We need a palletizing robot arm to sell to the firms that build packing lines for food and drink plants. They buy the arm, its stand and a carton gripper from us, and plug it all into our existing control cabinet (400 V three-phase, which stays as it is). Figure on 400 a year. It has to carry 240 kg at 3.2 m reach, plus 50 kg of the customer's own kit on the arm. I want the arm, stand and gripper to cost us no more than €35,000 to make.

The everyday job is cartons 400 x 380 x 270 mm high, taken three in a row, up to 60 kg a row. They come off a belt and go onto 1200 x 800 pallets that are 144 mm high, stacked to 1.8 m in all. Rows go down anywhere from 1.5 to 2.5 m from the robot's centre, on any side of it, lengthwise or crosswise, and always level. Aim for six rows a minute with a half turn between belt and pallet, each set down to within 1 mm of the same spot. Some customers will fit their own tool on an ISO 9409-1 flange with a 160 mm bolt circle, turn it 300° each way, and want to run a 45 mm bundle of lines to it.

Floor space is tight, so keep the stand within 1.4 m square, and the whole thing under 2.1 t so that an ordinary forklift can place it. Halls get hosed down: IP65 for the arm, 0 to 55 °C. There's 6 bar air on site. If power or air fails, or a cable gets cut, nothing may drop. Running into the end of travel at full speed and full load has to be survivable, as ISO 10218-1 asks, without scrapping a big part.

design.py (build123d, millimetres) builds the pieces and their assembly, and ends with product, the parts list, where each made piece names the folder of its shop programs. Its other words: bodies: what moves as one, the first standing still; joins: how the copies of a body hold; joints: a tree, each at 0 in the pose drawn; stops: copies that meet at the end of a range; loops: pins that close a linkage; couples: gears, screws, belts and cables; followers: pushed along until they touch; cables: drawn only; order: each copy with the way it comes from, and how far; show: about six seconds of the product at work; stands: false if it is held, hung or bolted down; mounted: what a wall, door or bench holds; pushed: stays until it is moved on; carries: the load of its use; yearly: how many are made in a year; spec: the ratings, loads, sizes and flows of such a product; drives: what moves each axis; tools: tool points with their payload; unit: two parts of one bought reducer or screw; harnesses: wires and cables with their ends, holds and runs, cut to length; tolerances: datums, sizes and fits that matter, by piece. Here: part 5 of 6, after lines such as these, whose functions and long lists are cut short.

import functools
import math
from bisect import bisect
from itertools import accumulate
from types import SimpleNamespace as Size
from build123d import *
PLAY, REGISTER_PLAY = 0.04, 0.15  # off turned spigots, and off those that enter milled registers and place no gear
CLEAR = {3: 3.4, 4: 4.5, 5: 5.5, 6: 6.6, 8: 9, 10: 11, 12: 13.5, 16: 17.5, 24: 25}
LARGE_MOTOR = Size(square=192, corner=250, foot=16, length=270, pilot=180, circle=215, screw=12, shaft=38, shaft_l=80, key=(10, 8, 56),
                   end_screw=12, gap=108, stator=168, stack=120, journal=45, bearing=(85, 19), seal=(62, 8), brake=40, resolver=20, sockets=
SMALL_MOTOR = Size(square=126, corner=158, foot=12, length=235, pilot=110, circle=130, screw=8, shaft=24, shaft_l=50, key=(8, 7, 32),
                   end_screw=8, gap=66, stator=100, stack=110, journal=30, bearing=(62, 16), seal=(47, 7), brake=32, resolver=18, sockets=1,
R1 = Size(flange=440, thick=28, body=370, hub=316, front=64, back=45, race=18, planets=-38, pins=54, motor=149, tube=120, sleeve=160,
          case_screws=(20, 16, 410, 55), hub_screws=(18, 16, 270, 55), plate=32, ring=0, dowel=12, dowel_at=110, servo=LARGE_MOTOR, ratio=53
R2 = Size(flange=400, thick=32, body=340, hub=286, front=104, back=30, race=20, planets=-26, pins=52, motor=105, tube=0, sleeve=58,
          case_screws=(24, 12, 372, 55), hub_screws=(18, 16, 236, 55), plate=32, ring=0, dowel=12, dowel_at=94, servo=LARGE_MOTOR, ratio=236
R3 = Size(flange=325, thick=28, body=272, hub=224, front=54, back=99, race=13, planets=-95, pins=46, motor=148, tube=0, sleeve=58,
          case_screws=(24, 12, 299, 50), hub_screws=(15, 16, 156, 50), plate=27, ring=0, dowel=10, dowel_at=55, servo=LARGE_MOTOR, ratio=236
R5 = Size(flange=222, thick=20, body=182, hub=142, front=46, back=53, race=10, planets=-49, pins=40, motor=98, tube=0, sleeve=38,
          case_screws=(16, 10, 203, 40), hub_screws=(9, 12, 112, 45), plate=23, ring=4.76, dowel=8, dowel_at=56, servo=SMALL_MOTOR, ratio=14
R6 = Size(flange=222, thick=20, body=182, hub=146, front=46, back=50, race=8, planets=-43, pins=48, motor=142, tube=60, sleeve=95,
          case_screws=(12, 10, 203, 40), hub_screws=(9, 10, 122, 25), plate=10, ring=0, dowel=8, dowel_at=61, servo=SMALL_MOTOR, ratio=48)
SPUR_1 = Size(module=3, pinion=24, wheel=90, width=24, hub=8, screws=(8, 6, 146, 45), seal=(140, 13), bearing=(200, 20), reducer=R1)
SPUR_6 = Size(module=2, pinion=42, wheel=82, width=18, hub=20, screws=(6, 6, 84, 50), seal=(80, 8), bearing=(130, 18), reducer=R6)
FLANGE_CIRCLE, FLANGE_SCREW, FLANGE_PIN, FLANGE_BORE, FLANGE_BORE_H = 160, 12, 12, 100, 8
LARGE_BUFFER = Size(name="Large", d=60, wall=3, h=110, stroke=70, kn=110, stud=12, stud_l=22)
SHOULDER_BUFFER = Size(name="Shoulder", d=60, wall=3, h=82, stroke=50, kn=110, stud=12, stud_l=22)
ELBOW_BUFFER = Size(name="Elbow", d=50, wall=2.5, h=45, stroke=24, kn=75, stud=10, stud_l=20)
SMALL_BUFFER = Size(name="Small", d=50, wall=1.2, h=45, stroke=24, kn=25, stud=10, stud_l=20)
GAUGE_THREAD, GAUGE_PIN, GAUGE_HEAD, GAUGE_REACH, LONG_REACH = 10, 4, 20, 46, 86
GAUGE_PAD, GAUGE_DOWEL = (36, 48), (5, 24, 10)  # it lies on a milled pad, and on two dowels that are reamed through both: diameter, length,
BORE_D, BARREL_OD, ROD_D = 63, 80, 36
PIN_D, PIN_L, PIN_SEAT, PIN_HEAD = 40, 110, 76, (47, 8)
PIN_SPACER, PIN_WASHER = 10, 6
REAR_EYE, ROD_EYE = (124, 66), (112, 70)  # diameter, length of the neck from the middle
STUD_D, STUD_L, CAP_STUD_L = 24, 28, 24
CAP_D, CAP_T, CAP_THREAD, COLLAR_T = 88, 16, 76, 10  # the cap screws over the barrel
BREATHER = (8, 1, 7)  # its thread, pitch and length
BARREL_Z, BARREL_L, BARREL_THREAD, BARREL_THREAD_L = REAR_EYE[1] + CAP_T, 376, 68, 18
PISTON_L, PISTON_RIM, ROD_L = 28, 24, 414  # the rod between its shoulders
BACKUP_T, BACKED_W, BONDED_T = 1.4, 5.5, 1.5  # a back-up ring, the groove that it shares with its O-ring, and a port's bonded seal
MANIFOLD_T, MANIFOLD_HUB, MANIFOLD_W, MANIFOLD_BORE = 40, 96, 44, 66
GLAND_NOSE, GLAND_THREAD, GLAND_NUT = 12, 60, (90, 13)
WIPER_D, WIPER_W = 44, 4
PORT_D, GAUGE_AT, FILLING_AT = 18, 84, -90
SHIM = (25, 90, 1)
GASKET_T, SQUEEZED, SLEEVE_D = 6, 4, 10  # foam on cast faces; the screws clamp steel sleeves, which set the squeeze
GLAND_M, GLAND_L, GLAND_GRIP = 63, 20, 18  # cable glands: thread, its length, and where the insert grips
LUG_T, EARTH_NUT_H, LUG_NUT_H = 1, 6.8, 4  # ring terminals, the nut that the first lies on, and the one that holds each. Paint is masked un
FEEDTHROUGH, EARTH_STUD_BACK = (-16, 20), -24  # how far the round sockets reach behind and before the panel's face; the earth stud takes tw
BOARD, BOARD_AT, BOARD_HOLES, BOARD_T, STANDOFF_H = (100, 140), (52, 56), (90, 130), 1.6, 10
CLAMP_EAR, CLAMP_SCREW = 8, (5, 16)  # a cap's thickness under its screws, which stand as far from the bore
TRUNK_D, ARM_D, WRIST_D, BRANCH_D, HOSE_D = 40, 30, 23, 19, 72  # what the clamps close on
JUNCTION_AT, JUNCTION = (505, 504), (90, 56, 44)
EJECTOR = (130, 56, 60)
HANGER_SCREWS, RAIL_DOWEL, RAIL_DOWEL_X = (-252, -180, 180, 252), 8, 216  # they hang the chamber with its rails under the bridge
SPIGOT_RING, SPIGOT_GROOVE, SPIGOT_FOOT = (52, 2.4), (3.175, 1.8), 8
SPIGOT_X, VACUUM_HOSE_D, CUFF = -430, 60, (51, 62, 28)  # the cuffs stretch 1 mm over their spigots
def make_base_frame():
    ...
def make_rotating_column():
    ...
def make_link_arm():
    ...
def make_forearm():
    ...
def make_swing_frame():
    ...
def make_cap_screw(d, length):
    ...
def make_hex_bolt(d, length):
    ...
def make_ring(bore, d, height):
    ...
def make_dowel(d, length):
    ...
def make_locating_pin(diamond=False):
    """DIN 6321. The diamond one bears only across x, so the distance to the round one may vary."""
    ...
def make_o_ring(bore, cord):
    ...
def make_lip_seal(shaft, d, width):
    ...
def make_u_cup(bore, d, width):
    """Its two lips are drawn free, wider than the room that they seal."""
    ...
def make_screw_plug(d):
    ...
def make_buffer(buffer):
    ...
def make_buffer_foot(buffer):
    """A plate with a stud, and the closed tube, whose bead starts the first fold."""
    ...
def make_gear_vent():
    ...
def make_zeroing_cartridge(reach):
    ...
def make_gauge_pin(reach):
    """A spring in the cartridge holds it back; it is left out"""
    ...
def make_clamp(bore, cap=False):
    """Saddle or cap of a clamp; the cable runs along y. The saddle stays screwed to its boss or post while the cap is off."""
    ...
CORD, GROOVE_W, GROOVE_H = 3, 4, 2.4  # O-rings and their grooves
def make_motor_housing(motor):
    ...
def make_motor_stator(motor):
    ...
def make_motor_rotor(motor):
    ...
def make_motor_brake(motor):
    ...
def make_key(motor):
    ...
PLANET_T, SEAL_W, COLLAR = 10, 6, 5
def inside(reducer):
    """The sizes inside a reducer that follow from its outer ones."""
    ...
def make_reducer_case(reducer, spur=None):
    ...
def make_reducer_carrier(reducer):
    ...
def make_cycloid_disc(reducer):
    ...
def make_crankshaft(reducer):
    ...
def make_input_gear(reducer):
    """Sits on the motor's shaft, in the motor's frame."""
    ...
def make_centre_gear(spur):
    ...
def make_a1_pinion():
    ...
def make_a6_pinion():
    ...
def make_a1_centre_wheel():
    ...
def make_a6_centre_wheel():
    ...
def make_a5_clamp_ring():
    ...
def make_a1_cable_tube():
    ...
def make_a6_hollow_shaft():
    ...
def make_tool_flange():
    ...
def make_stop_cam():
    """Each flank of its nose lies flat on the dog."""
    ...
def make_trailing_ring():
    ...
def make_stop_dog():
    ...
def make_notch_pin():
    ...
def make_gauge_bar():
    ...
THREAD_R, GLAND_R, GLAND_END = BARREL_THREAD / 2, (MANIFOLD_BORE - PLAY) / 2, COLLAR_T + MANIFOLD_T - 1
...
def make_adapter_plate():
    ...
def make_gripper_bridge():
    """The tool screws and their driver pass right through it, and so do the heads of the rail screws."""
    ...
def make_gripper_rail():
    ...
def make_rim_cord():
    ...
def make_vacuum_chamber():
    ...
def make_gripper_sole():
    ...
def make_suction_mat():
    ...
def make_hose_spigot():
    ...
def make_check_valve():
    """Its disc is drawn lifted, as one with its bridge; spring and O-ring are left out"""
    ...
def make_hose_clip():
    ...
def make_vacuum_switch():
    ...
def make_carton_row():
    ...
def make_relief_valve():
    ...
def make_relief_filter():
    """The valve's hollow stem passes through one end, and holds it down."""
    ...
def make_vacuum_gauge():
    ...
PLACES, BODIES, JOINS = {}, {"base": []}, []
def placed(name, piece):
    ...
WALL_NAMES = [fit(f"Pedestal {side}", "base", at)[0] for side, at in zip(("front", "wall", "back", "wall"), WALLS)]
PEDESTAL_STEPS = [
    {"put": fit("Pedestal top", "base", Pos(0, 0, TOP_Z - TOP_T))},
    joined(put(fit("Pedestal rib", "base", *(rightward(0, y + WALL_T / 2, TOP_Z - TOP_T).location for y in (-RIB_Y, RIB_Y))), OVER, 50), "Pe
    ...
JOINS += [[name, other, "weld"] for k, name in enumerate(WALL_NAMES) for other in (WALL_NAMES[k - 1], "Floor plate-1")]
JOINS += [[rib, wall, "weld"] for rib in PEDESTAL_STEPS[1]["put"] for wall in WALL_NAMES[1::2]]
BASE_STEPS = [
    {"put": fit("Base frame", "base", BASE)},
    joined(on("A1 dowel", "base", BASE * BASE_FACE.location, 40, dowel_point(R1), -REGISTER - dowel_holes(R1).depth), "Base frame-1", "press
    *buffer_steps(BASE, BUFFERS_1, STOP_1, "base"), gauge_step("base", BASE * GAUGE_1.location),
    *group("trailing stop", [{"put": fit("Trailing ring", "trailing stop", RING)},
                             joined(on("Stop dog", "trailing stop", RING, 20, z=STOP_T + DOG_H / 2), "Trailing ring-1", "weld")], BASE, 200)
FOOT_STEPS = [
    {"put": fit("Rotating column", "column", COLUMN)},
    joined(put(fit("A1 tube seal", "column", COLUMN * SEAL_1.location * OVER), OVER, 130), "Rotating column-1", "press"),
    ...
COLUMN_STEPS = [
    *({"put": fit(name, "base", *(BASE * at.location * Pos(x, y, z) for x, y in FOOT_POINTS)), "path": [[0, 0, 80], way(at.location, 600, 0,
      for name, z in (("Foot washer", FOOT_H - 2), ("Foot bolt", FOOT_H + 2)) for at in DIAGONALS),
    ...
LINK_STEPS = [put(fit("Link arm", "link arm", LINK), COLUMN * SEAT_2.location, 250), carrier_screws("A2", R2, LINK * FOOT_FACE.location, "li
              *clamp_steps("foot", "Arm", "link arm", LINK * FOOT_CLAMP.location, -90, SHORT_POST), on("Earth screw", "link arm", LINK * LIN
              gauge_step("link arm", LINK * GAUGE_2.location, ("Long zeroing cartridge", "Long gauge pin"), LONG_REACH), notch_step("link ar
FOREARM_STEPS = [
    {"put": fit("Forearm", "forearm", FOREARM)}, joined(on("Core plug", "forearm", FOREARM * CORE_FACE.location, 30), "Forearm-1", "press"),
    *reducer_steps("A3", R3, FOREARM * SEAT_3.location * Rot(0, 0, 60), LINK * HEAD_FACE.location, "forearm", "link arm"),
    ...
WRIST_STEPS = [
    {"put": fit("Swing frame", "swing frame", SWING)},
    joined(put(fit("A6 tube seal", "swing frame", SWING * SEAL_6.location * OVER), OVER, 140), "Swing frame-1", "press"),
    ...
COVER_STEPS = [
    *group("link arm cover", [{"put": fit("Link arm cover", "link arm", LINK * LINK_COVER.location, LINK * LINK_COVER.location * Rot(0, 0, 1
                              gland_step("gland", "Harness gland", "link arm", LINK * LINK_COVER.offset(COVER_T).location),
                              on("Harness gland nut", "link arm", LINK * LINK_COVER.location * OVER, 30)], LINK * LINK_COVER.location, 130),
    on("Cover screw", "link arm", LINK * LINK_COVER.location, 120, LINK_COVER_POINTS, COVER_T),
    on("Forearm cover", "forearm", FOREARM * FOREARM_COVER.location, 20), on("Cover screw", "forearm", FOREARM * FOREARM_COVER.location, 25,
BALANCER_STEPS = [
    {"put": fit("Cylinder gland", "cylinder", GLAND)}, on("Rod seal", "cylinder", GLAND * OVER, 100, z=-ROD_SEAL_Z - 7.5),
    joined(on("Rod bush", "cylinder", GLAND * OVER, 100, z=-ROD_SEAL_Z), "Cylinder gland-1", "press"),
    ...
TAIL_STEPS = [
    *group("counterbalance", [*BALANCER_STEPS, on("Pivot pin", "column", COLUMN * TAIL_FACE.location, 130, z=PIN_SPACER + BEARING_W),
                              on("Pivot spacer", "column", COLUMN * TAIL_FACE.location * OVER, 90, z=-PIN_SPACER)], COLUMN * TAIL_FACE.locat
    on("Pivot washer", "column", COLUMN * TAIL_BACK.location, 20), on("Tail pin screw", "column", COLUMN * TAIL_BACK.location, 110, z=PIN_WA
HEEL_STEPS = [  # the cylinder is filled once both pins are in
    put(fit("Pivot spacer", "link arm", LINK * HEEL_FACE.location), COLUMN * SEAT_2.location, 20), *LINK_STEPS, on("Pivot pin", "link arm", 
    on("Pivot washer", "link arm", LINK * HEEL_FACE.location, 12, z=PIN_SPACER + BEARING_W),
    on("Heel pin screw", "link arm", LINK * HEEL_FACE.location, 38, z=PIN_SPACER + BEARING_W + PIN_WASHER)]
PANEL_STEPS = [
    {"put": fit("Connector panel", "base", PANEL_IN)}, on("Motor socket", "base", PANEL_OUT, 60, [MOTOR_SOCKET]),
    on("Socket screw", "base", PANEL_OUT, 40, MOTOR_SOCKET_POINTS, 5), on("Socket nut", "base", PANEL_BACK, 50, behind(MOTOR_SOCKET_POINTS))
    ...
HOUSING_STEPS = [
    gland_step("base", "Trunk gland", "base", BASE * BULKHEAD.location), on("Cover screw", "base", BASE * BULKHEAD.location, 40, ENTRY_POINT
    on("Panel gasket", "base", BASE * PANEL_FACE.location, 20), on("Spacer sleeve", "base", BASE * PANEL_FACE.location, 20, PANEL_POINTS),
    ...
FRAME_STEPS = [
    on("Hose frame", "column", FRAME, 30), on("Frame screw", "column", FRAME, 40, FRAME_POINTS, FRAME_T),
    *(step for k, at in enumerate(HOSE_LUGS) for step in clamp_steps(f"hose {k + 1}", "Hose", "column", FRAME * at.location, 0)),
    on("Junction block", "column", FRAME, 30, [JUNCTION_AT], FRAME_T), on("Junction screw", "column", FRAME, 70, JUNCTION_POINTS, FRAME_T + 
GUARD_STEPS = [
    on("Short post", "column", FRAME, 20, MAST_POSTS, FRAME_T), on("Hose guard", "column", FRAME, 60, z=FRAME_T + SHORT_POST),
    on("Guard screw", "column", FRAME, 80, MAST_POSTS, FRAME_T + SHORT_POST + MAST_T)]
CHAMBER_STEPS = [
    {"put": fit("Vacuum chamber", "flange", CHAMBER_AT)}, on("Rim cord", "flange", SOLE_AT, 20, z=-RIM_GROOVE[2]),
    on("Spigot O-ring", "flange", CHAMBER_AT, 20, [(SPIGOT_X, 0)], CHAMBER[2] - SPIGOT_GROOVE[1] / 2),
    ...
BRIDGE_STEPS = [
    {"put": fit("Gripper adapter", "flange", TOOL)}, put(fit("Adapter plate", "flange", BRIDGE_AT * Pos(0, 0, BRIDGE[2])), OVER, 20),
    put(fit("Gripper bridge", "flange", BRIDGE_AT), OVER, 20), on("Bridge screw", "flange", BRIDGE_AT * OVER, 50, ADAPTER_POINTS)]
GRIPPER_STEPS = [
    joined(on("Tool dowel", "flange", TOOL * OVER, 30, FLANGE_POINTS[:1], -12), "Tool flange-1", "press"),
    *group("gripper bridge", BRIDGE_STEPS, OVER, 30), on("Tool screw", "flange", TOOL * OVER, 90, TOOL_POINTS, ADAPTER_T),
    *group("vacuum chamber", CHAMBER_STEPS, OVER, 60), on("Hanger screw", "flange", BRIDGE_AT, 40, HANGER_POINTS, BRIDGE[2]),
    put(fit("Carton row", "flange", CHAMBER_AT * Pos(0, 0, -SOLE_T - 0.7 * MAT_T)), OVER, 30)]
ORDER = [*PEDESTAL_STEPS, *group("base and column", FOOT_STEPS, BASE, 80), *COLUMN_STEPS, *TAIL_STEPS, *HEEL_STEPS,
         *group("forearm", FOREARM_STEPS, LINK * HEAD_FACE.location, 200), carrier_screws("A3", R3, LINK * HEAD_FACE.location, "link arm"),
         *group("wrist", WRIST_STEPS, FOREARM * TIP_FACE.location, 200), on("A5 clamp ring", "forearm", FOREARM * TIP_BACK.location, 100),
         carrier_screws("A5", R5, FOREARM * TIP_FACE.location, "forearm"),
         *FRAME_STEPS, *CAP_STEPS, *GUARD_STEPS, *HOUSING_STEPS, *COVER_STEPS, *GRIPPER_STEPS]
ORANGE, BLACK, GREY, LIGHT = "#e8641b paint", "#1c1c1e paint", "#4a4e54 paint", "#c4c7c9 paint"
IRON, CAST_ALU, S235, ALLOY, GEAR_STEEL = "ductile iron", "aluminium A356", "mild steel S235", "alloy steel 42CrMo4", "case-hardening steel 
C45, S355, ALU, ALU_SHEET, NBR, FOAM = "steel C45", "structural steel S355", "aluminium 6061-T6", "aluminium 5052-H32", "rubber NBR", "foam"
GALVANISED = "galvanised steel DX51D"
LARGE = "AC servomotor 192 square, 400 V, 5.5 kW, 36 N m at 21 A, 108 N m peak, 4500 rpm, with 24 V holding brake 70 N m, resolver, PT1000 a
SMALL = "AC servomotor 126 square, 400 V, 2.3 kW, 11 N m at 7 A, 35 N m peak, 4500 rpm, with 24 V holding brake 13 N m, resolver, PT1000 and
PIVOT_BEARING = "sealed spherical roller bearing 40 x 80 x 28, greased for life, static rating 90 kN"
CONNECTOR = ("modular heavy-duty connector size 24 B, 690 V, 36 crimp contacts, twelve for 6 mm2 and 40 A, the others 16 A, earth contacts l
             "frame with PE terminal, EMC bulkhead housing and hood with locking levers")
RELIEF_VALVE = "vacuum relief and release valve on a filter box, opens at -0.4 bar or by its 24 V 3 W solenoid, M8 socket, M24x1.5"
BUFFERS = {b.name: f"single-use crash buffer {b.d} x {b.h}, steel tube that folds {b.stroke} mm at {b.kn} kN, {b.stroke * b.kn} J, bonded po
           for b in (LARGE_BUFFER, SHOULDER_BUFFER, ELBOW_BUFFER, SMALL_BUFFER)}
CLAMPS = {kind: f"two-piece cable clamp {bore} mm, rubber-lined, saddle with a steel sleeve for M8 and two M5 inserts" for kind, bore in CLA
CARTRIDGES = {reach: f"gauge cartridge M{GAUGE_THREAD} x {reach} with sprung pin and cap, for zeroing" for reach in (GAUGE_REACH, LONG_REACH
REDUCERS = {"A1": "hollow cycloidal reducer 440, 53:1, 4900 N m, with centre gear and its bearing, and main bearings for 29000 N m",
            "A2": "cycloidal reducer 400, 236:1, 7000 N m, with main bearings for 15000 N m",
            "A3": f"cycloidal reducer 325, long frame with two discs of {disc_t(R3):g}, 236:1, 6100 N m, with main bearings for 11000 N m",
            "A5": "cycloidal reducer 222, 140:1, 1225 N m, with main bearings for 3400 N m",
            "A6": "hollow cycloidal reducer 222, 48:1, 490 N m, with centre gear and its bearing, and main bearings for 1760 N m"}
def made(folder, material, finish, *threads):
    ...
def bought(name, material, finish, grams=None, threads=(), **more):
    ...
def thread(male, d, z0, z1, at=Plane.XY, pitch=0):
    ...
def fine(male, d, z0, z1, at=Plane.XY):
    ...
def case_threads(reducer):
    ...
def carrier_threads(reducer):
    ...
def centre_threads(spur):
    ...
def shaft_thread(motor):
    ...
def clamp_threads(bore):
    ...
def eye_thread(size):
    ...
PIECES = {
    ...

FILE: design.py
    "A1 tube O-ring": {"bought": "ORING 119.5x3"},
    "A1 tube seal": bought("rotary shaft seal 120 x 140 x 13, type A, FKM", "rubber FKM", "black rubber"),
    "A1 case O-ring": {"bought": "ORING 365x3"},
    "A1 case screw": {"bought": "ISO4762 M16x55"},
    "A1 carrier screw": {"bought": "ISO4762 M16x55"},
    "A1 dowel": {"bought": "ISO2338 12x36"},
    "A2 reducer case": bought(REDUCERS["A2"], IRON, ORANGE),
    "A2 reducer carrier": bought(REDUCERS["A2"], IRON, "blackened steel", threads=carrier_threads(R2)),
    "A2 main bearing": bought(REDUCERS["A2"], "bearing steel 100Cr6", "steel"),
    "A2 output seal": bought(REDUCERS["A2"], "rubber FKM", "black rubber"),
    "A2 cycloid disc": bought(REDUCERS["A2"], "bearing steel 100Cr6", "steel"),
    "A2 crankshaft": bought(REDUCERS["A2"], GEAR_STEEL, "steel"),
    "A2 input gear": bought(REDUCERS["A2"], GEAR_STEEL, "steel"),
    "A2 case O-ring": {"bought": "ORING 335x3"},
    "A2 case screw": {"bought": "ISO4762 M12x55"},
    "A2 carrier screw": {"bought": "ISO4762 M16x55"},
    "A2 dowel": {"bought": "ISO2338 12x36"},
    "A3 reducer case": bought(REDUCERS["A3"], IRON, ORANGE),
    "A3 reducer carrier": bought(REDUCERS["A3"], IRON, "blackened steel", threads=carrier_threads(R3)),
    "A3 main bearing": bought(REDUCERS["A3"], "bearing steel 100Cr6", "steel"),
    "A3 output seal": bought(REDUCERS["A3"], "rubber FKM", "black rubber"),
    "A3 cycloid disc": bought(REDUCERS["A3"], "bearing steel 100Cr6", "steel"),
    "A3 crankshaft": bought(REDUCERS["A3"], GEAR_STEEL, "steel"),
    "A3 input gear": bought(REDUCERS["A3"], GEAR_STEEL, "steel"),
    "A3 case O-ring": {"bought": "ORING 267x3"},
    "A3 case screw": {"bought": "ISO4762 M12x50"},
    "A3 carrier screw": {"bought": "ISO4762 M16x50"},
    "A3 dowel": {"bought": "ISO2338 10x30"},
    "A5 reducer case": bought(REDUCERS["A5"], IRON, ORANGE),
    "A5 reducer carrier": bought(REDUCERS["A5"], IRON, "blackened steel", threads=carrier_threads(R5)),
    "A5 main bearing": bought(REDUCERS["A5"], "bearing steel 100Cr6", "steel"),
    "A5 output seal": bought(REDUCERS["A5"], "rubber FKM", "black rubber"),
    "A5 cycloid disc": bought(REDUCERS["A5"], "bearing steel 100Cr6", "steel"),
    "A5 crankshaft": bought(REDUCERS["A5"], GEAR_STEEL, "steel"),
    "A5 input gear": bought(REDUCERS["A5"], GEAR_STEEL, "steel"),
    "A5 case O-ring": {"bought": "ORING 177x3"},
    "A5 case screw": {"bought": "ISO4762 M10x40"},
    "A5 carrier screw": {"bought": "ISO4762 M12x45"},
    "A5 clamp ring": made("a5_clamp_ring", S355, "zinc steel"),
    "A5 dowel": {"bought": "ISO2338 8x24"},
    "A6 reducer case": bought(REDUCERS["A6"], IRON, ORANGE, threads=case_threads(R6)),
    "A6 reducer carrier": bought(REDUCERS["A6"], IRON, "blackened steel", threads=carrier_threads(R6)),
    "A6 main bearing": bought(REDUCERS["A6"], "bearing steel 100Cr6", "steel"),
    "A6 output seal": bought(REDUCERS["A6"], "rubber FKM", "black rubber"),
    "A6 cycloid disc": bought(REDUCERS["A6"], "bearing steel 100Cr6", "steel"),
    "A6 crankshaft": bought(REDUCERS["A6"], GEAR_STEEL, "steel"),
    "A6 centre gear": bought(REDUCERS["A6"], GEAR_STEEL, "steel", threads=centre_threads(SPUR_6)),
    "A6 centre bearing": bought(REDUCERS["A6"], "bearing steel 100Cr6", "steel"),
    "A6 centre wheel": made("a6_centre_wheel", ALLOY, "steel"),
    "A6 pinion": made("a6_pinion", ALLOY, "steel"),
    "A6 wheel screw": {"bought": "ISO4762 M6x50"},
    "A6 pinion washer": bought("shaft end washer 8.4 x 30 x 4, C45", C45, "blackened steel"),
    "A6 hollow shaft": made("a6_hollow_shaft", C45, "blackened steel"),
    "A6 tube O-ring": {"bought": "ORING 59.5x3"},
    "A6 tube seal": bought("rotary shaft seal 60 x 80 x 8, type A, FKM", "rubber FKM", "black rubber"),
    "A6 case O-ring": {"bought": "ORING 177x3"},
    "A6 case screw": {"bought": "ISO4762 M10x40"},
    "A6 carrier screw": {"bought": "ISO4762 M10x25"},
    "A6 dowel": {"bought": "ISO2338 8x24"},
    "Large motor housing": bought(LARGE, CAST_ALU, BLACK, 6500),
    "Large motor stator": bought(LARGE, "electrical steel M270-35A", "copper", 10500),
    "Large motor rotor": bought(LARGE, C45, "steel", 7000, shaft_thread(LARGE_MOTOR)),
    "Large motor bearing": bought(LARGE, "bearing steel 100Cr6", "steel", 410),
    "Large motor brake": bought(LARGE, C45, "blackened steel", 2500),
    "Large motor resolver": bought(LARGE, "electrical steel M270-35A", "brass", 300),
    "Large motor seal": bought(LARGE, "rubber FKM", "black rubber"),
    "Large motor O-ring": {"bought": "ORING 175x3"},
    "Large motor screw": {"bought": "ISO4762 M12x35"},
    "Large shaft screw": {"bought": "ISO4762 M12x30"},
    "Large key": bought("parallel key DIN6885 A 10 x 8 x 56, steel C45", C45, "steel"),
    "Small motor housing": bought(SMALL, CAST_ALU, BLACK, 3000),
    "Small motor stator": bought(SMALL, "electrical steel M270-35A", "copper", 4200),
    "Small motor rotor": bought(SMALL, C45, "steel", 3000, shaft_thread(SMALL_MOTOR)),
    "Small motor bearing": bought(SMALL, "bearing steel 100Cr6", "steel", 200),
    "Small motor brake": bought(SMALL, C45, "blackened steel", 1200),
    "Small motor resolver": bought(SMALL, "electrical steel M270-35A", "brass", 200),
    "Small motor seal": bought(SMALL, "rubber FKM", "black rubber"),
    "Small motor O-ring": {"bought": "ORING 105x3"},
    "Small motor screw": {"bought": "ISO4762 M8x25"},
    "Small shaft screw": {"bought": "ISO4762 M8x20"},
    "Small key": bought("parallel key DIN6885 A 8 x 7 x 32, steel C45", C45, "steel"),
    "Oil plug": bought("magnetic screw plug M12x1.5 with captive FKM seal, hexagon socket 6", S235, "zinc steel", 15, [fine(True, 12, 0, -12)]),
    "Gear vent": bought("pressure relief vent M12x1.5 with sealing thread coat, 0.3 bar", "brass C360", BLACK, 45, [fine(True, 12, 0, -12)]),
    "Zeroing cartridge": bought(CARTRIDGES[GAUGE_REACH], C45, "zinc steel", threads=[thread(True, GAUGE_THREAD, 0, -12)]),
    "Gauge pin": bought(CARTRIDGES[GAUGE_REACH], "bearing steel 100Cr6", "steel"),
    "Long zeroing cartridge": bought(CARTRIDGES[LONG_REACH], C45, "zinc steel", threads=[thread(True, GAUGE_THREAD, 0, -12)]),
    "Long gauge pin": bought(CARTRIDGES[LONG_REACH], "bearing steel 100Cr6", "steel"),
    "Notch pin": made("notch_pin", ALLOY, "blackened steel"),
    "Gauge bar": made("gauge_bar", ALU, "black anodised aluminium"),
    "Gauge bar screw": {"bought": "ISO4762 M6x40"},
    "Gauge bar dowel": {"bought": "ISO2338 5x24"},
    "Large buffer": bought(BUFFERS["Large"], "TPU", "black rubber"),
    "Large buffer foot": bought(BUFFERS["Large"], S235, "zinc steel", threads=[thread(True, LARGE_BUFFER.stud, 0, -LARGE_BUFFER.stud_l)]),
    "Shoulder buffer": bought(BUFFERS["Shoulder"], "TPU", "black rubber"),
    "Shoulder buffer foot": bought(BUFFERS["Shoulder"], S235, "zinc steel", threads=[thread(True, SHOULDER_BUFFER.stud, 0, -SHOULDER_BUFFER.stud_l)]),
    "Elbow buffer": bought(BUFFERS["Elbow"], "TPU", "black rubber"),
    "Elbow buffer foot": bought(BUFFERS["Elbow"], S235, "zinc steel", threads=[thread(True, ELBOW_BUFFER.stud, 0, -ELBOW_BUFFER.stud_l)]),
    "Small buffer": bought(BUFFERS["Small"], "TPU", "black rubber"),
    "Small buffer foot": bought(BUFFERS["Small"], S235, "zinc steel", threads=[thread(True, SMALL_BUFFER.stud, 0, -SMALL_BUFFER.stud_l)]),
    "Trailing ring": made("trailing_ring", S355, BLACK),
    "Stop dog": made("stop_dog", S355, BLACK),
    "Stop cam": made("stop_cam", ALLOY, "blackened steel"),
    "Cam screw": {"bought": "ISO4762 M16x65"},
    "Cylinder barrel": made("cylinder_barrel", S355, BLACK, fine(True, CAP_THREAD, 0, BARREL_THREAD_L - 3), fine(False, BARREL_THREAD, BARREL_L, BARREL_L - BARREL_THREAD_L + 3)),
    "Cylinder cap": made("cylinder_cap", C45, "blackened steel", fine(True, STUD_D, -4, -CAP_STUD_L), fine(False, CAP_THREAD, CAP_TOP, CAP_T + 3)),
    "Cylinder gland": made("cylinder_gland", IRON, "blackened steel", fine(True, BARREL_THREAD, -4, -BARREL_THREAD_L), fine(True, GLAND_THREAD, GLAND_END + 4, GLAND_TIP)),
    "Piston": made("piston", IRON, "steel", fine(False, STUD_D, 0, PISTON_L)),
    "Piston rod": made("piston_rod", ALLOY, "chrome", fine(True, STUD_D, -4, -STUD_L), fine(True, STUD_D, ROD_L + 4, ROD_L + STUD_L)),
    "Rear eye": made("rear_eye", C45, BLACK, eye_thread(REAR_EYE)),
    "Rod eye": made("rod_eye", C45, BLACK, eye_thread(ROD_EYE)),
    "Manifold": made("manifold", C45, BLACK),
    "Pivot pin": made("pivot_pin", ALLOY, "blackened steel"),
    "Pivot bearing": bought(PIVOT_BEARING, "bearing steel 100Cr6", "steel"),
    "Pivot bearing inner ring": bought(PIVOT_BEARING, "bearing steel 100Cr6", "steel"),
    "Pivot spacer": made("pivot_spacer", C45, "blackened steel"),
    "Pivot washer": bought("shaft end washer 17 x 47 x 6, C45", C45, "zinc steel"),
    "Tail pin screw": {"bought": "ISO4017 M16x100"},
    "Heel pin screw": {"bought": "ISO4017 M16x35"},
    "Circlip": bought("internal circlip DIN472 80 x 2.5", "spring steel", "blackened steel", flexible=True),
    "Rod seal": bought("hydraulic rod seal 36 x 46 x 7, polyurethane u-cup, 400 bar", "TPU", "blue plastic"),
    "Rod bush": bought("bronze bush 36 x 46 x 12", "phosphor bronze", "bronze"),
    "Piston seal": bought("hydraulic piston seal 63 x 53 x 7.5, polyurethane u-cup, 400 bar", "TPU", "blue plastic"),
    "Piston guide ring": bought("piston guide tape 2.5 x 5.5, bronze-filled PTFE, cut from the roll for a 63 bore", "PTFE", "brown plastic"),
    "Breather filter": bought("breather filter M8x1 with sealing thread coat, water-repellent 5 um element under a splash cap, 100 l/min, IP66", "brass C360", "nickel", 18,
                              [thread(True, BREATHER[0], 0, -BREATHER[2], pitch=BREATHER[1])]),
    "Rod wiper": bought("rod wiper 36 x 44 x 4, steel-cased", NBR, "black rubber"),

    "Filling valve": bought("filling and bleeding coupling with check valve and cap, 630 bar, M18x1.5", S235, "zinc steel", 85, [fine(True, PORT_D, 0, -12)]),
    "Barrel O-ring": {"bought": "ORING 58x3"},
    "Manifold O-ring": {"bought": "ORING 61x3"},
    "Piston O-ring": {"bought": "ORING 31x3"},
    "Barrel back-up ring": bought("back-up ring 58.2 x 63 x 1.4, NBR 90 Shore", NBR, "black rubber"),
    "Manifold back-up ring": bought("back-up ring 61.2 x 66 x 1.4, NBR 90 Shore", NBR, "black rubber"),
    "Piston back-up ring": bought("back-up ring 31.2 x 36 x 1.4, NBR 90 Shore", NBR, "black rubber"),
    "Port seal": bought("bonded seal M18, 18.7 x 26 x 1.5, steel with NBR lip", S235, "zinc steel"),
    "Gauge seal": bought("bonded seal M12, 12.7 x 19 x 1.5, steel with NBR lip", S235, "zinc steel"),
    "Gland nut": bought("slotted round nut DIN1804 M60x1.5", C45, "blackened steel", threads=[fine(False, GLAND_THREAD, 0, GLAND_NUT[1])]),
    "Accumulator": bought("diaphragm accumulator 0.95 l, 350 bar, nitrogen, M18x1.5", ALLOY, BLACK, 5200, [fine(True, 18, 0, -14)]),
    "Pressure gauge": bought("back-entry pressure gauge 50, 0 to 400 bar, M12x1.5", "stainless steel 304", "steel", 130, [fine(True, 12, 0, -12)]),
    "Bursting disc": bought("bursting disc plug M18x1.5, 350 bar, hexagon socket 8", S235, "zinc steel", 32, [fine(True, PORT_D, 0, -12)]),
    "Gallery plug": bought("screw plug M18x1.5 with captive FKM seal, 400 bar, hexagon socket 8", S235, "zinc steel", 32, [fine(True, PORT_D, 0, -12)]),
    "Rating plate": made("rating_plate", ALU_SHEET, "aluminium"),
    "Connector panel": made("connector_panel", S235, BLACK),
    "Housing lid": made("housing_lid", S235, BLACK),
    "Panel gasket": made("panel_gasket", FOAM, "black foam"),
    "Lid gasket": made("lid_gasket", FOAM, "black foam"),
    "Spacer sleeve": bought("steel spacer sleeve 6.6 x 10 x 4", S235, "zinc steel"),
    "Resolver board": made("resolver_board", "FR4", "green"),
    "Board standoff": bought("hexagon standoff M3 x 10, 5.5 across flats, brass", "brass C360", "brass", 2, [thread(False, 3, 0, STANDOFF_H)]),
    "Board screw": {"bought": "ISO4762 M3x6"},
    "Board shield": made("board_shield", GALVANISED, "zinc steel"),
    "Shield screw": {"bought": "ISO4762 M4x10"},
    "Motor socket": bought(CONNECTOR, "aluminium A380", GREY, 450),
    "Motor plug": bought(CONNECTOR, "aluminium A380", GREY, 520),
    "Socket screw": {"bought": "ISO4762 M4x16"},
    "Socket nut": {"bought": "ISO4032 M4"},
    "Data socket": bought("circular connector M17, 4 pins, panel, M20x1.5, IP67", "brass C360", "nickel", 45, [fine(True, 20, 0, -16)]),
    "Data socket nut": bought("panel nut M20x1.5", "brass C360", "nickel", 6, [fine(False, 20, 0, 4)]),
    "Signal socket": bought("circular connector M12 A, 4 pins, panel feed-through, M16x1.5, IP67", "brass C360", "nickel", 45, [fine(True, 16, 0, -16)]),
    "Signal socket nut": bought("panel nut M16x1.5", "brass C360", "nickel", 6, [fine(False, 16, 0, 4)]),
    "Air inlet": bought("push-in bulkhead union, 10 mm tube, M20x1.5", "brass C360", "nickel", 45, [fine(True, 20, 0, -16)]),
    "Air inlet nut": bought("panel nut M20x1.5", "brass C360", "nickel", 6, [fine(False, 20, 0, 4)]),
    "Earth stud": bought("earthing stud M8 with collar", "brass C360", "brass", 20, [thread(True, 8, 0, EARTH_STUD_BACK), thread(True, 8, 5, 20)]),
    "Earth stud nut": {"bought": "ISO4032 M8"},
    "Earth lug nut": {"bought": "ISO4035 M8"},
    "Earth screw": {"bought": "ISO4762 M6x12"},
    "Hose frame": made("hose_frame", S355, LIGHT),
    "Hose guard": made("hose_guard", S235, LIGHT),
    "Short post": made("short_post", ALU, "black anodised aluminium"),
    "Long post": made("long_post", ALU, "black anodised aluminium"),
    "Frame screw": {"bought": "ISO4762 M10x30"},
    "Guard screw": {"bought": "ISO4762 M8x65"},
    "Trunk clamp": bought(CLAMPS["Trunk"], "PA6-GF30", "black plastic", threads=clamp_threads(TRUNK_D)),
    "Trunk clamp cap": bought(CLAMPS["Trunk"], "PA6-GF30", "black plastic"),
    "Arm clamp": bought(CLAMPS["Arm"], "PA6-GF30", "black plastic", threads=clamp_threads(ARM_D)),
    "Arm clamp cap": bought(CLAMPS["Arm"], "PA6-GF30", "black plastic"),
    "Wrist clamp": bought(CLAMPS["Wrist"], "PA6-GF30", "black plastic", threads=clamp_threads(WRIST_D)),
    "Wrist clamp cap": bought(CLAMPS["Wrist"], "PA6-GF30", "black plastic"),
    "Branch clamp": bought(CLAMPS["Branch"], "PA6-GF30", "black plastic", threads=clamp_threads(BRANCH_D)),
    "Branch clamp cap": bought(CLAMPS["Branch"], "PA6-GF30", "black plastic"),
    "Hose clamp": bought(CLAMPS["Hose"], "PA6-GF30", "black plastic", threads=clamp_threads(HOSE_D)),
    "Hose clamp cap": bought(CLAMPS["Hose"], "PA6-GF30", "black plastic"),
    "Clamp screw": {"bought": "ISO4762 M8x35"},
    "Clamp cap screw": {"bought": "ISO4762 M5x16"},
    "Short post screw": {"bought": "ISO4762 M8x85"},
    "Wall post screw": {"bought": "ISO4762 M8x80"},
    "Long post screw": {"bought": "ISO4762 M8x150"},
    "Harness gland": bought("split cable gland M63x1.5 with flat seal and insert for 8 cables, IP66", "PA6", "black plastic", 110, [fine(True, GLAND_M, 0, -GLAND_L)]),
    "Trunk gland": bought("split EMC flange gland 96 x 96 with conductive gasket and insert for 13 cables, bonds their screens all round, IP66", "aluminium A380", "nickel", 260),
    "Harness gland nut": bought("split lock nut M63x1.5", "PA6", "black plastic", 15, [fine(False, GLAND_M, 0, 8)]),
    "Core plug": bought("core plug DIN443 80", "steel DC01", ORANGE),
    "Junction block": bought("dress pack junction block, two M12 sockets and two 10 mm air unions", ALU, BLACK, 420),
    "Junction screw": {"bought": "ISO4762 M6x55"},
    "Ejector": bought("multi-stage vacuum ejector, 6 bar, 220 l/min at -0.4 bar, with normally open 24 V 2 W valve and M12 ports", ALU, "aluminium", 900),
    "Ejector screw": {"bought": "ISO4762 M6x70"},
    "Tool dowel": {"bought": "ISO2338 12x24"},
    "Tool screw": {"bought": "ISO4762 M12x30"},
    "Bridge screw": {"bought": "ISO4762 M12x45"},
    "Rail screw": {"bought": "ISO4762 M8x80"},
    "Rail washer": {"bought": "ISO7089 M8"},
    "Rail dowel": {"bought": "ISO2338 8x24"},
    "Hanger screw": {"bought": "ISO4762 M8x30"},
    "Gripper adapter": made("gripper_adapter", ALU, "aluminium"),
    "Adapter plate": made("adapter_plate", ALU, "aluminium"),
    "Gripper bridge": made("gripper_bridge", ALU, "aluminium"),
    "Gripper rail": made("gripper_rail", ALU, "aluminium"),
    "Vacuum chamber": made("vacuum_chamber", ALU, "aluminium"),
    "Hose spigot": made("hose_spigot", ALU, "aluminium"),
    "Gripper sole": made("gripper_sole", ALU_SHEET, "aluminium"),
    "Suction mat": made("suction_mat", FOAM, "dark grey foam"),
    "Vacuum switch": bought("vacuum switch 24 V, PNP, M8 socket, M12x1.5", "PA6", "black plastic", 40, [fine(True, 12, 0, -10)]),
    "Relief valve": bought(RELIEF_VALVE, ALU, BLACK, 380, [fine(True, RELIEF_PORT, 0, -14)]),
    "Relief filter": bought(RELIEF_VALVE, ALU, "aluminium", 350),
    "Check valve": bought("non-return valve cartridge 46 x 24 with O-ring, opens at 10 mbar", "acetal (POM)", "white plastic", 22),
    "Rim cord": bought("closed-cell foam sealing cord 4 x 4", FOAM, "black foam"),
    "Spigot O-ring": {"bought": "ORING 52x2.4"},
    "Hose cuff": bought("rubber end cuff for 51 mm spiral hose", NBR, "light grey rubber"),
    "Hose clip": bought("worm-drive hose clip DIN3017 50 to 70, band 12", "stainless steel 304", "steel"),
    "Vacuum gauge": bought("vacuum gauge 63, -1 to 0 bar, M12x1.5 below", S235, BLACK, 110, [fine(True, 12, 0, -10)]),
    "Carton row": bought("row of three cartons, each 400 x 380 x 270", "card", "#b08d5f paint", 30000, prop=True),
}

if __name__ == "__main__":
    assembly = Compound(children=[
        *placed("Pedestal top", make_pedestal_top()),  # Pedestal top
        *placed("Pedestal front", make_pedestal_front()),  # Pedestal front
        *placed("Pedestal back", make_pedestal_back()),  # Pedestal back
        *placed("Pedestal wall", make_pedestal_wall()),  # Pedestal wall
        *placed("Pedestal rib", make_pedestal_rib()),  # Pedestal rib
        *placed("Floor plate", make_floor_plate()),  # Floor plate
        *placed("Locating pin", make_locating_pin()),  # Locating pin
        *placed("Hose grommet", make_hose_grommet()),  # Hose grommet
        *placed("Diamond pin", make_locating_pin(diamond=True)),  # Diamond pin
        *placed("Foot bolt", make_hex_bolt(24, 60)),  # Foot bolt
        *placed("Foot washer", make_ring(25, 44, 4)),  # Foot washer
        *placed("Foot shim", make_ring(*SHIM)),  # Foot shim
        *placed("Base frame", make_base_frame()),  # Base frame
        *placed("Rotating column", make_rotating_column()),  # Rotating column
        *placed("Link arm", make_link_arm()),  # Link arm
        *placed("Forearm", make_forearm()),  # Forearm
        *placed("Swing frame", make_swing_frame()),  # Swing frame
        *placed("Tool flange", make_tool_flange()),  # Tool flange
        *placed("Link arm cover", make_link_arm_cover()),  # Link arm cover
        *placed("Forearm cover", make_forearm_cover()),  # Forearm cover
        *placed("Cover screw", make_cap_screw(6, 16)),  # Cover screw
        *placed("A1 reducer case", make_reducer_case(R1, SPUR_1)),  # A1 reducer case
        *placed("A1 reducer carrier", make_reducer_carrier(R1)),  # A1 reducer carrier
        *placed("A1 main bearing", make_ring(inside(R1).race, inside(R1).bore, R1.race)),  # A1 main bearing
        *placed("A1 output seal", make_u_cup(R1.hub, inside(R1).bore, SEAL_W - 1)),  # A1 output seal
        *placed("A1 cycloid disc", make_cycloid_disc(R1)),  # A1 cycloid disc
        *placed("A1 crankshaft", make_crankshaft(R1)),  # A1 crankshaft
        *placed("A1 centre gear", make_centre_gear(SPUR_1)),  # A1 centre gear
        *placed("A1 centre bearing", make_ring(R1.sleeve, *SPUR_1.bearing)),  # A1 centre bearing
        *placed("A1 centre wheel", make_a1_centre_wheel()),  # A1 centre wheel
        *placed("A1 pinion", make_a1_pinion()),  # A1 pinion
        *placed("A1 wheel screw", make_cap_screw(6, 45)),  # A1 wheel screw
        *placed("A1 pinion washer", make_ring(13, 44, 6)),  # A1 pinion washer
        *placed("A1 cable tube", make_a1_cable_tube()),  # A1 cable tube
        *placed("A1 tube O-ring", make_o_ring(119.5, CORD)),  # A1 tube O-ring
        *placed("A1 tube seal", make_lip_seal(R1.tube, *SPUR_1.seal)),  # A1 tube seal
        *placed("A1 case O-ring", make_o_ring(365, CORD)),  # A1 case O-ring
        *placed("A1 case screw", make_cap_screw(16, 55)),  # A1 case screw
        *placed("A1 carrier screw", make_cap_screw(16, 55)),  # A1 carrier screw
        *placed("A1 dowel", make_dowel(R1.dowel, 36)),  # A1 dowel
        *placed("A2 reducer case", make_reducer_case(R2)),  # A2 reducer case
        *placed("A2 reducer carrier", make_reducer_carrier(R2)),  # A2 reducer carrier
        *placed("A2 main bearing", make_ring(inside(R2).race, inside(R2).bore, R2.race)),  # A2 main bearing
        *placed("A2 output seal", make_u_cup(R2.hub, inside(R2).bore, SEAL_W - 1)),  # A2 output seal
        *placed("A2 cycloid disc", make_cycloid_disc(R2)),  # A2 cycloid disc
        *placed("A2 crankshaft", make_crankshaft(R2)),  # A2 crankshaft
        *placed("A2 input gear", make_input_gear(R2)),  # A2 input gear
        *placed("A2 case O-ring", make_o_ring(335, CORD)),  # A2 case O-ring
        *placed("A2 case screw", make_cap_screw(12, 55)),  # A2 case screw
        *placed("A2 carrier screw", make_cap_screw(16, 55)),  # A2 carrier screw
        *placed("A2 dowel", make_dowel(R2.dowel, 36)),  # A2 dowel
        *placed("A3 reducer case", make_reducer_case(R3)),  # A3 reducer case
        *placed("A3 reducer carrier", make_reducer_carrier(R3)),  # A3 reducer carrier
        *placed("A3 main bearing", make_ring(inside(R3).race, inside(R3).bore, R3.race)),  # A3 main bearing
        *placed("A3 output seal", make_u_cup(R3.hub, inside(R3).bore, SEAL_W - 1)),  # A3 output seal
        *placed("A3 cycloid disc", make_cycloid_disc(R3)),  # A3 cycloid disc
        *placed("A3 crankshaft", make_crankshaft(R3)),  # A3 crankshaft
        *placed("A3 input gear", make_input_gear(R3)),  # A3 input gear
        *placed("A3 case O-ring", make_o_ring(267, CORD)),  # A3 case O-ring
        *placed("A3 case screw", make_cap_screw(12, 50)),  # A3 case screw
        *placed("A3 carrier screw", make_cap_screw(16, 50)),  # A3 carrier screw
        *placed("A3 dowel", make_dowel(R3.dowel, 30)),  # A3 dowel
        *placed("A5 reducer case", make_reducer_case(R5)),  # A5 reducer case
        *placed("A5 reducer carrier", make_reducer_carrier(R5)),  # A5 reducer carrier
        *placed("A5 main bearing", make_ring(inside(R5).race, inside(R5).bore, R5.race)),  # A5 main bearing
        *placed("A5 output seal", make_u_cup(R5.hub, inside(R5).bore, SEAL_W - 1)),  # A5 output seal
        *placed("A5 cycloid disc", make_cycloid_disc(R5)),  # A5 cycloid disc
        *placed("A5 crankshaft", make_crankshaft(R5)),  # A5 crankshaft
        *placed("A5 input gear", make_input_gear(R5)),  # A5 input gear
        *placed("A5 case O-ring", make_o_ring(177, CORD)),  # A5 case O-ring
        *placed("A5 case screw", make_cap_screw(10, 40)),  # A5 case screw
        *placed("A5 carrier screw", make_cap_screw(12, 45)),  # A5 carrier screw
        *placed("A5 clamp ring", make_a5_clamp_ring()),  # A5 clamp ring
        *placed("A5 dowel", make_dowel(R5.dowel, 24)),  # A5 dowel
        *placed("A6 reducer case", make_reducer_case(R6, SPUR_6)),  # A6 reducer case
        *placed("A6 reducer carrier", make_reducer_carrier(R6)),  # A6 reducer carrier
        *placed("A6 main bearing", make_ring(inside(R6).race, inside(R6).bore, R6.race)),  # A6 main bearing
        *placed("A6 output seal", make_u_cup(R6.hub, inside(R6).bore, SEAL_W - 1)),  # A6 output seal
        *placed("A6 cycloid disc", make_cycloid_disc(R6)),  # A6 cycloid disc
        *placed("A6 crankshaft", make_crankshaft(R6)),  # A6 crankshaft
        *placed("A6 centre gear", make_centre_gear(SPUR_6)),  # A6 centre gear
        *placed("A6 centre bearing", make_ring(R6.sleeve, *SPUR_6.bearing)),  # A6 centre bearing
        *placed("A6 centre wheel", make_a6_centre_wheel()),  # A6 centre wheel
        *placed("A6 pinion", make_a6_pinion()),  # A6 pinion
        *placed("A6 wheel screw", make_cap_screw(6, 50)),  # A6 wheel screw
        *placed("A6 pinion washer", make_ring(8.4, 30, 4)),  # A6 pinion washer
        *placed("A6 hollow shaft", make_a6_hollow_shaft()),  # A6 hollow shaft
        *placed("A6 tube O-ring", make_o_ring(59.5, CORD)),  # A6 tube O-ring
        *placed("A6 tube seal", make_lip_seal(R6.tube, *SPUR_6.seal)),  # A6 tube seal
        *placed("A6 case O-ring", make_o_ring(177, CORD)),  # A6 case O-ring
        *placed("A6 case screw", make_cap_screw(10, 40)),  # A6 case screw
        *placed("A6 carrier screw", make_cap_screw(10, 25)),  # A6 carrier screw
        *placed("A6 dowel", make_dowel(R6.dowel, 24)),  # A6 dowel
        *placed("Large motor housing", make_motor_housing(LARGE_MOTOR)),  # Large motor housing
        *placed("Large motor stator", make_motor_stator(LARGE_MOTOR)),  # Large motor stator
        *placed("Large motor rotor", make_motor_rotor(LARGE_MOTOR)),  # Large motor rotor
        *placed("Large motor bearing", make_ring(LARGE_MOTOR.journal, *LARGE_MOTOR.bearing)),  # Large motor bearing
        *placed("Large motor brake", make_motor_brake(LARGE_MOTOR)),  # Large motor brake
        *placed("Large motor resolver", make_ring(LARGE_MOTOR.journal + 1, LARGE_MOTOR.bearing[0], LARGE_MOTOR.resolver)),  # Large motor resolver
        *placed("Large motor seal", make_lip_seal(LARGE_MOTOR.journal - PLAY, *LARGE_MOTOR.seal)),  # Large motor seal
        *placed("Large motor O-ring", make_o_ring(175, CORD)),  # Large motor O-ring
        *placed("Large motor screw", make_cap_screw(12, 35)),  # Large motor screw
        *placed("Large shaft screw", make_cap_screw(12, 30)),  # Large shaft screw
        *placed("Large key", make_key(LARGE_MOTOR)),  # Large key
        *placed("Small motor housing", make_motor_housing(SMALL_MOTOR)),  # Small motor housing
        *placed("Small motor stator", make_motor_stator(SMALL_MOTOR)),  # Small motor stator
        *placed("Small motor rotor", make_motor_rotor(SMALL_MOTOR)),  # Small motor rotor
        *placed("Small motor bearing", make_ring(SMALL_MOTOR.journal, *SMALL_MOTOR.bearing)),  # Small motor bearing
        *placed("Small motor brake", make_motor_brake(SMALL_MOTOR)),  # Small motor brake
        *placed("Small motor resolver", make_ring(SMALL_MOTOR.journal + 1, SMALL_MOTOR.bearing[0], SMALL_MOTOR.resolver)),  # Small motor resolver
        *placed("Small motor seal", make_lip_seal(SMALL_MOTOR.journal - PLAY, *SMALL_MOTOR.seal)),  # Small motor seal
        *placed("Small motor O-ring", make_o_ring(105, CORD)),  # Small motor O-ring
        *placed("Small motor screw", make_cap_screw(8, 25)),  # Small motor screw
        *placed("Small shaft screw", make_cap_screw(8, 20)),  # Small shaft screw
        *placed("Small key", make_key(SMALL_MOTOR)),  # Small key
        *placed("Oil plug", make_screw_plug(12)),  # Oil plug
        *placed("Gear vent", make_gear_vent()),  # Gear vent
        *placed("Zeroing cartridge", make_zeroing_cartridge(GAUGE_REACH)),  # Zeroing cartridge
        *placed("Gauge pin", make_gauge_pin(GAUGE_REACH)),  # Gauge pin
        *placed("Long zeroing cartridge", make_zeroing_cartridge(LONG_REACH)),  # Long zeroing cartridge
        *placed("Long gauge pin", make_gauge_pin(LONG_REACH)),  # Long gauge pin
        *placed("Notch pin", make_notch_pin()),  # Notch pin
        *placed("Gauge bar", make_gauge_bar()),  # Gauge bar
        *placed("Gauge bar screw", make_cap_screw(6, 40)),  # Gauge bar screw
        *placed("Gauge bar dowel", make_dowel(*GAUGE_DOWEL[:2])),  # Gauge bar dowel
        *placed("Large buffer", make_buffer(LARGE_BUFFER)),  # Large buffer
        *placed("Large buffer foot", make_buffer_foot(LARGE_BUFFER)),  # Large buffer foot
        *placed("Shoulder buffer", make_buffer(SHOULDER_BUFFER)),  # Shoulder buffer
        *placed("Shoulder buffer foot", make_buffer_foot(SHOULDER_BUFFER)),  # Shoulder buffer foot
        *placed("Elbow buffer", make_buffer(ELBOW_BUFFER)),  # Elbow buffer
        *placed("Elbow buffer foot", make_buffer_foot(ELBOW_BUFFER)),  # Elbow buffer foot
        *placed("Small buffer", make_buffer(SMALL_BUFFER)),  # Small buffer
        *placed("Small buffer foot", make_buffer_foot(SMALL_BUFFER)),  # Small buffer foot
        *placed("Trailing ring", make_trailing_ring()),  # Trailing ring
        *placed("Stop dog", make_stop_dog()),  # Stop dog
        *placed("Stop cam", make_stop_cam()),  # Stop cam
        *placed("Cam screw", make_cap_screw(16, 65)),  # Cam screw
        *placed("Cylinder barrel", make_cylinder_barrel()),  # Cylinder barrel
        *placed("Cylinder cap", make_cylinder_cap()),  # Cylinder cap
        *placed("Cylinder gland", make_cylinder_gland()),  # Cylinder gland
        *placed("Piston", make_piston()),  # Piston
        *placed("Piston rod", make_piston_rod()),  # Piston rod
        *placed("Rear eye", make_rear_eye()),  # Rear eye
        *placed("Rod eye", make_rod_eye()),  # Rod eye
        *placed("Manifold", make_manifold()),  # Manifold
        *placed("Pivot pin", make_pivot_pin()),  # Pivot pin
        *placed("Pivot bearing", make_pivot_bearing(outer=True)),  # Pivot bearing
        *placed("Pivot bearing inner ring", make_pivot_bearing(outer=False)),  # Pivot bearing inner ring
        *placed("Pivot spacer", make_pivot_spacer()),  # Pivot spacer
        *placed("Pivot washer", make_ring(17, PIN_HEAD[0], PIN_WASHER)),  # Pivot washer
        *placed("Tail pin screw", make_hex_bolt(16, 100)),  # Tail pin screw
        *placed("Heel pin screw", make_hex_bolt(16, 35)),  # Heel pin screw
        *placed("Circlip", make_circlip()),  # Circlip
        *placed("Rod seal", make_u_cup(ROD_D, ROD_D + 10, 7)),  # Rod seal
        *placed("Rod bush", make_ring(ROD_D + 0.08, ROD_D + 10, 12)),  # Rod bush
        *placed("Piston seal", make_u_cup(BORE_D - 10, BORE_D, 7.5)),  # Piston seal
        *placed("Piston guide ring", make_guide_ring()),  # Piston guide ring
        *placed("Breather filter", make_breather()),  # Breather filter
        *placed("Rod wiper", make_ring(ROD_D, WIPER_D, WIPER_W)),  # Rod wiper
        *placed("Filling valve", make_filling_valve()),  # Filling valve
        *placed("Barrel O-ring", make_o_ring(58, CORD)),  # Barrel O-ring
        *placed("Manifold O-ring", make_o_ring(61, CORD)),  # Manifold O-ring
        *placed("Piston O-ring", make_o_ring(31, CORD)),  # Piston O-ring
        *placed("Barrel back-up ring", make_backup_ring(BORE_D)),  # Barrel back-up ring
        *placed("Manifold back-up ring", make_backup_ring(MANIFOLD_BORE)),  # Manifold back-up ring
        *placed("Piston back-up ring", make_backup_ring(ROD_D)),  # Piston back-up ring
        *placed("Port seal", make_ring(PORT_D + 0.1, 26, BONDED_T)),  # Port seal
        *placed("Gauge seal", make_ring(12.1, 19, BONDED_T)),  # Gauge seal
        *placed("Gland nut", make_gland_nut()),  # Gland nut
        *placed("Accumulator", make_accumulator()),  # Accumulator
        *placed("Pressure gauge", make_pressure_gauge()),  # Pressure gauge
        *placed("Bursting disc", make_screw_plug(PORT_D)),  # Bursting disc
        *placed("Gallery plug", make_screw_plug(PORT_D)),  # Gallery plug
        *placed("Rating plate", make_rating_plate()),  # Rating plate
        *placed("Connector panel", make_connector_panel()),  # Connector panel
        *placed("Housing lid", make_housing_lid()),  # Housing lid
        *placed("Panel gasket", make_panel_gasket()),  # Panel gasket
        *placed("Lid gasket", make_lid_gasket()),  # Lid gasket
        *placed("Spacer sleeve", make_ring(CLEAR[6], SLEEVE_D, SQUEEZED)),  # Spacer sleeve
        *placed("Resolver board", make_resolver_board()),  # Resolver board
        *placed("Board standoff", make_nut(3, 5.5, STANDOFF_H)),  # Board standoff
        *placed("Board screw", make_cap_screw(3, 6)),  # Board screw
        *placed("Board shield", make_board_shield()),  # Board shield
        *placed("Shield screw", make_cap_screw(4, 10)),  # Shield screw
        *placed("Motor socket", make_motor_socket()),  # Motor socket
        *placed("Motor plug", make_motor_plug()),  # Motor plug
        *placed("Socket screw", make_cap_screw(4, 16)),  # Socket screw
        *placed("Socket nut", make_nut(4, 7, 3.2)),  # Socket nut
        *placed("Data socket", make_feedthrough(20)),  # Data socket
        *placed("Data socket nut", make_nut(20, 24, 4)),  # Data socket nut
        *placed("Signal socket", make_feedthrough(16)),  # Signal socket
        *placed("Signal socket nut", make_nut(16, 20, 4)),  # Signal socket nut
        *placed("Air inlet", make_feedthrough(20)),  # Air inlet
        *placed("Air inlet nut", make_nut(20, 24, 4)),  # Air inlet nut
        *placed("Earth stud", make_feedthrough(8, EARTH_STUD_BACK)),  # Earth stud
        *placed("Earth stud nut", make_nut(8, 13, EARTH_NUT_H)),  # Earth stud nut
        *placed("Earth lug nut", make_nut(8, 13, LUG_NUT_H)),  # Earth lug nut
        *placed("Earth screw", make_cap_screw(6, 12)),  # Earth screw
        *placed("Hose frame", make_hose_frame()),  # Hose frame
        *placed("Hose guard", make_hose_guard()),  # Hose guard
        *placed("Short post", make_short_post()),  # Short post
        *placed("Long post", make_long_post()),  # Long post
        *placed("Frame screw", make_cap_screw(10, 30)),  # Frame screw
        *placed("Guard screw", make_cap_screw(8, 65)),  # Guard screw
        *placed("Trunk clamp", make_clamp(TRUNK_D)),  # Trunk clamp
        *placed("Trunk clamp cap", make_clamp(TRUNK_D, cap=True)),  # Trunk clamp cap
        *placed("Arm clamp", make_clamp(ARM_D)),  # Arm clamp
        *placed("Arm clamp cap", make_clamp(ARM_D, cap=True)),  # Arm clamp cap
        *placed("Wrist clamp", make_clamp(WRIST_D)),  # Wrist clamp
        *placed("Wrist clamp cap", make_clamp(WRIST_D, cap=True)),  # Wrist clamp cap
        *placed("Branch clamp", make_clamp(BRANCH_D)),  # Branch clamp
        *placed("Branch clamp cap", make_clamp(BRANCH_D, cap=True)),  # Branch clamp cap
        *placed("Hose clamp", make_clamp(HOSE_D)),  # Hose clamp
        *placed("Hose clamp cap", make_clamp(HOSE_D, cap=True)),  # Hose clamp cap
        *placed("Clamp screw", make_cap_screw(8, 35)),  # Clamp screw
        *placed("Clamp cap screw", make_cap_screw(*CLAMP_SCREW)),  # Clamp cap screw
        *placed("Short post screw", make_cap_screw(8, 85)),  # Short post screw
        *placed("Wall post screw", make_cap_screw(8, 80)),  # Wall post screw
        *placed("Long post screw", make_cap_screw(8, 150)),  # Long post screw
        *placed("Harness gland", make_harness_gland(ARM_D)),  # Harness gland
        *placed("Trunk gland", make_trunk_gland()),  # Trunk gland
        *placed("Harness gland nut", make_nut(GLAND_M, 75, 8)),  # Harness gland nut
        *placed("Core plug", make_core_plug()),  # Core plug
        *placed("Junction block", make_block_unit(*JUNCTION)),  # Junction block
        *placed("Junction screw", make_cap_screw(6, 55)),  # Junction screw
        *placed("Ejector", make_block_unit(*EJECTOR, spigot=52)),  # Ejector
        *placed("Ejector screw", make_cap_screw(6, 70)),  # Ejector screw
        *placed("Tool dowel", make_dowel(FLANGE_PIN, 24)),  # Tool dowel
        *placed("Tool screw", make_cap_screw(12, 30)),  # Tool screw
        *placed("Bridge screw", make_cap_screw(12, 45)),  # Bridge screw
        *placed("Rail screw", make_cap_screw(8, 80)),  # Rail screw
        *placed("Rail washer", make_ring(8.4, 16, 1.6)),  # Rail washer
        *placed("Rail dowel", make_dowel(RAIL_DOWEL, 24)),  # Rail dowel
        *placed("Hanger screw", make_cap_screw(8, 30)),  # Hanger screw
        *placed("Gripper adapter", make_gripper_adapter()),  # Gripper adapter
        *placed("Adapter plate", make_adapter_plate()),  # Adapter plate
        *placed("Gripper bridge", make_gripper_bridge()),  # Gripper bridge
        *placed("Gripper rail", make_gripper_rail()),  # Gripper rail
        *placed("Vacuum chamber", make_vacuum_chamber()),  # Vacuum chamber
        *placed("Hose spigot", make_hose_spigot()),  # Hose spigot
        *placed("Gripper sole", make_gripper_sole()),  # Gripper sole
        *placed("Suction mat", make_suction_mat()),  # Suction mat
        *placed("Vacuum switch", make_vacuum_switch()),  # Vacuum switch
        *placed("Relief valve", make_relief_valve()),  # Relief valve
        *placed("Relief filter", make_relief_filter()),  # Relief filter
        *placed("Check valve", make_check_valve()),  # Check valve
        *placed("Rim cord", make_rim_cord()),  # Rim cord
        *placed("Spigot O-ring", make_o_ring(*SPIGOT_RING)),  # Spigot O-ring
        *placed("Hose cuff", make_ring(*CUFF)),  # Hose cuff
        *placed("Hose clip", make_hose_clip()),  # Hose clip
        *placed("Vacuum gauge", make_vacuum_gauge()),  # Vacuum gauge
        *placed("Carton row", make_carton_row()),  # Carton row
    ])

product = {
    "name": "Five-axis palletizing robot arm, 240 kg, with pedestal and vacuum gripper",
    "yearly": 400,
    "pieces": PIECES,

    "bodies": BODIES,
    "joins": JOINS,  # bought dowels, the bush, lip seals and the wiper are sold oversize for their press fits, and drawn at the nominal size
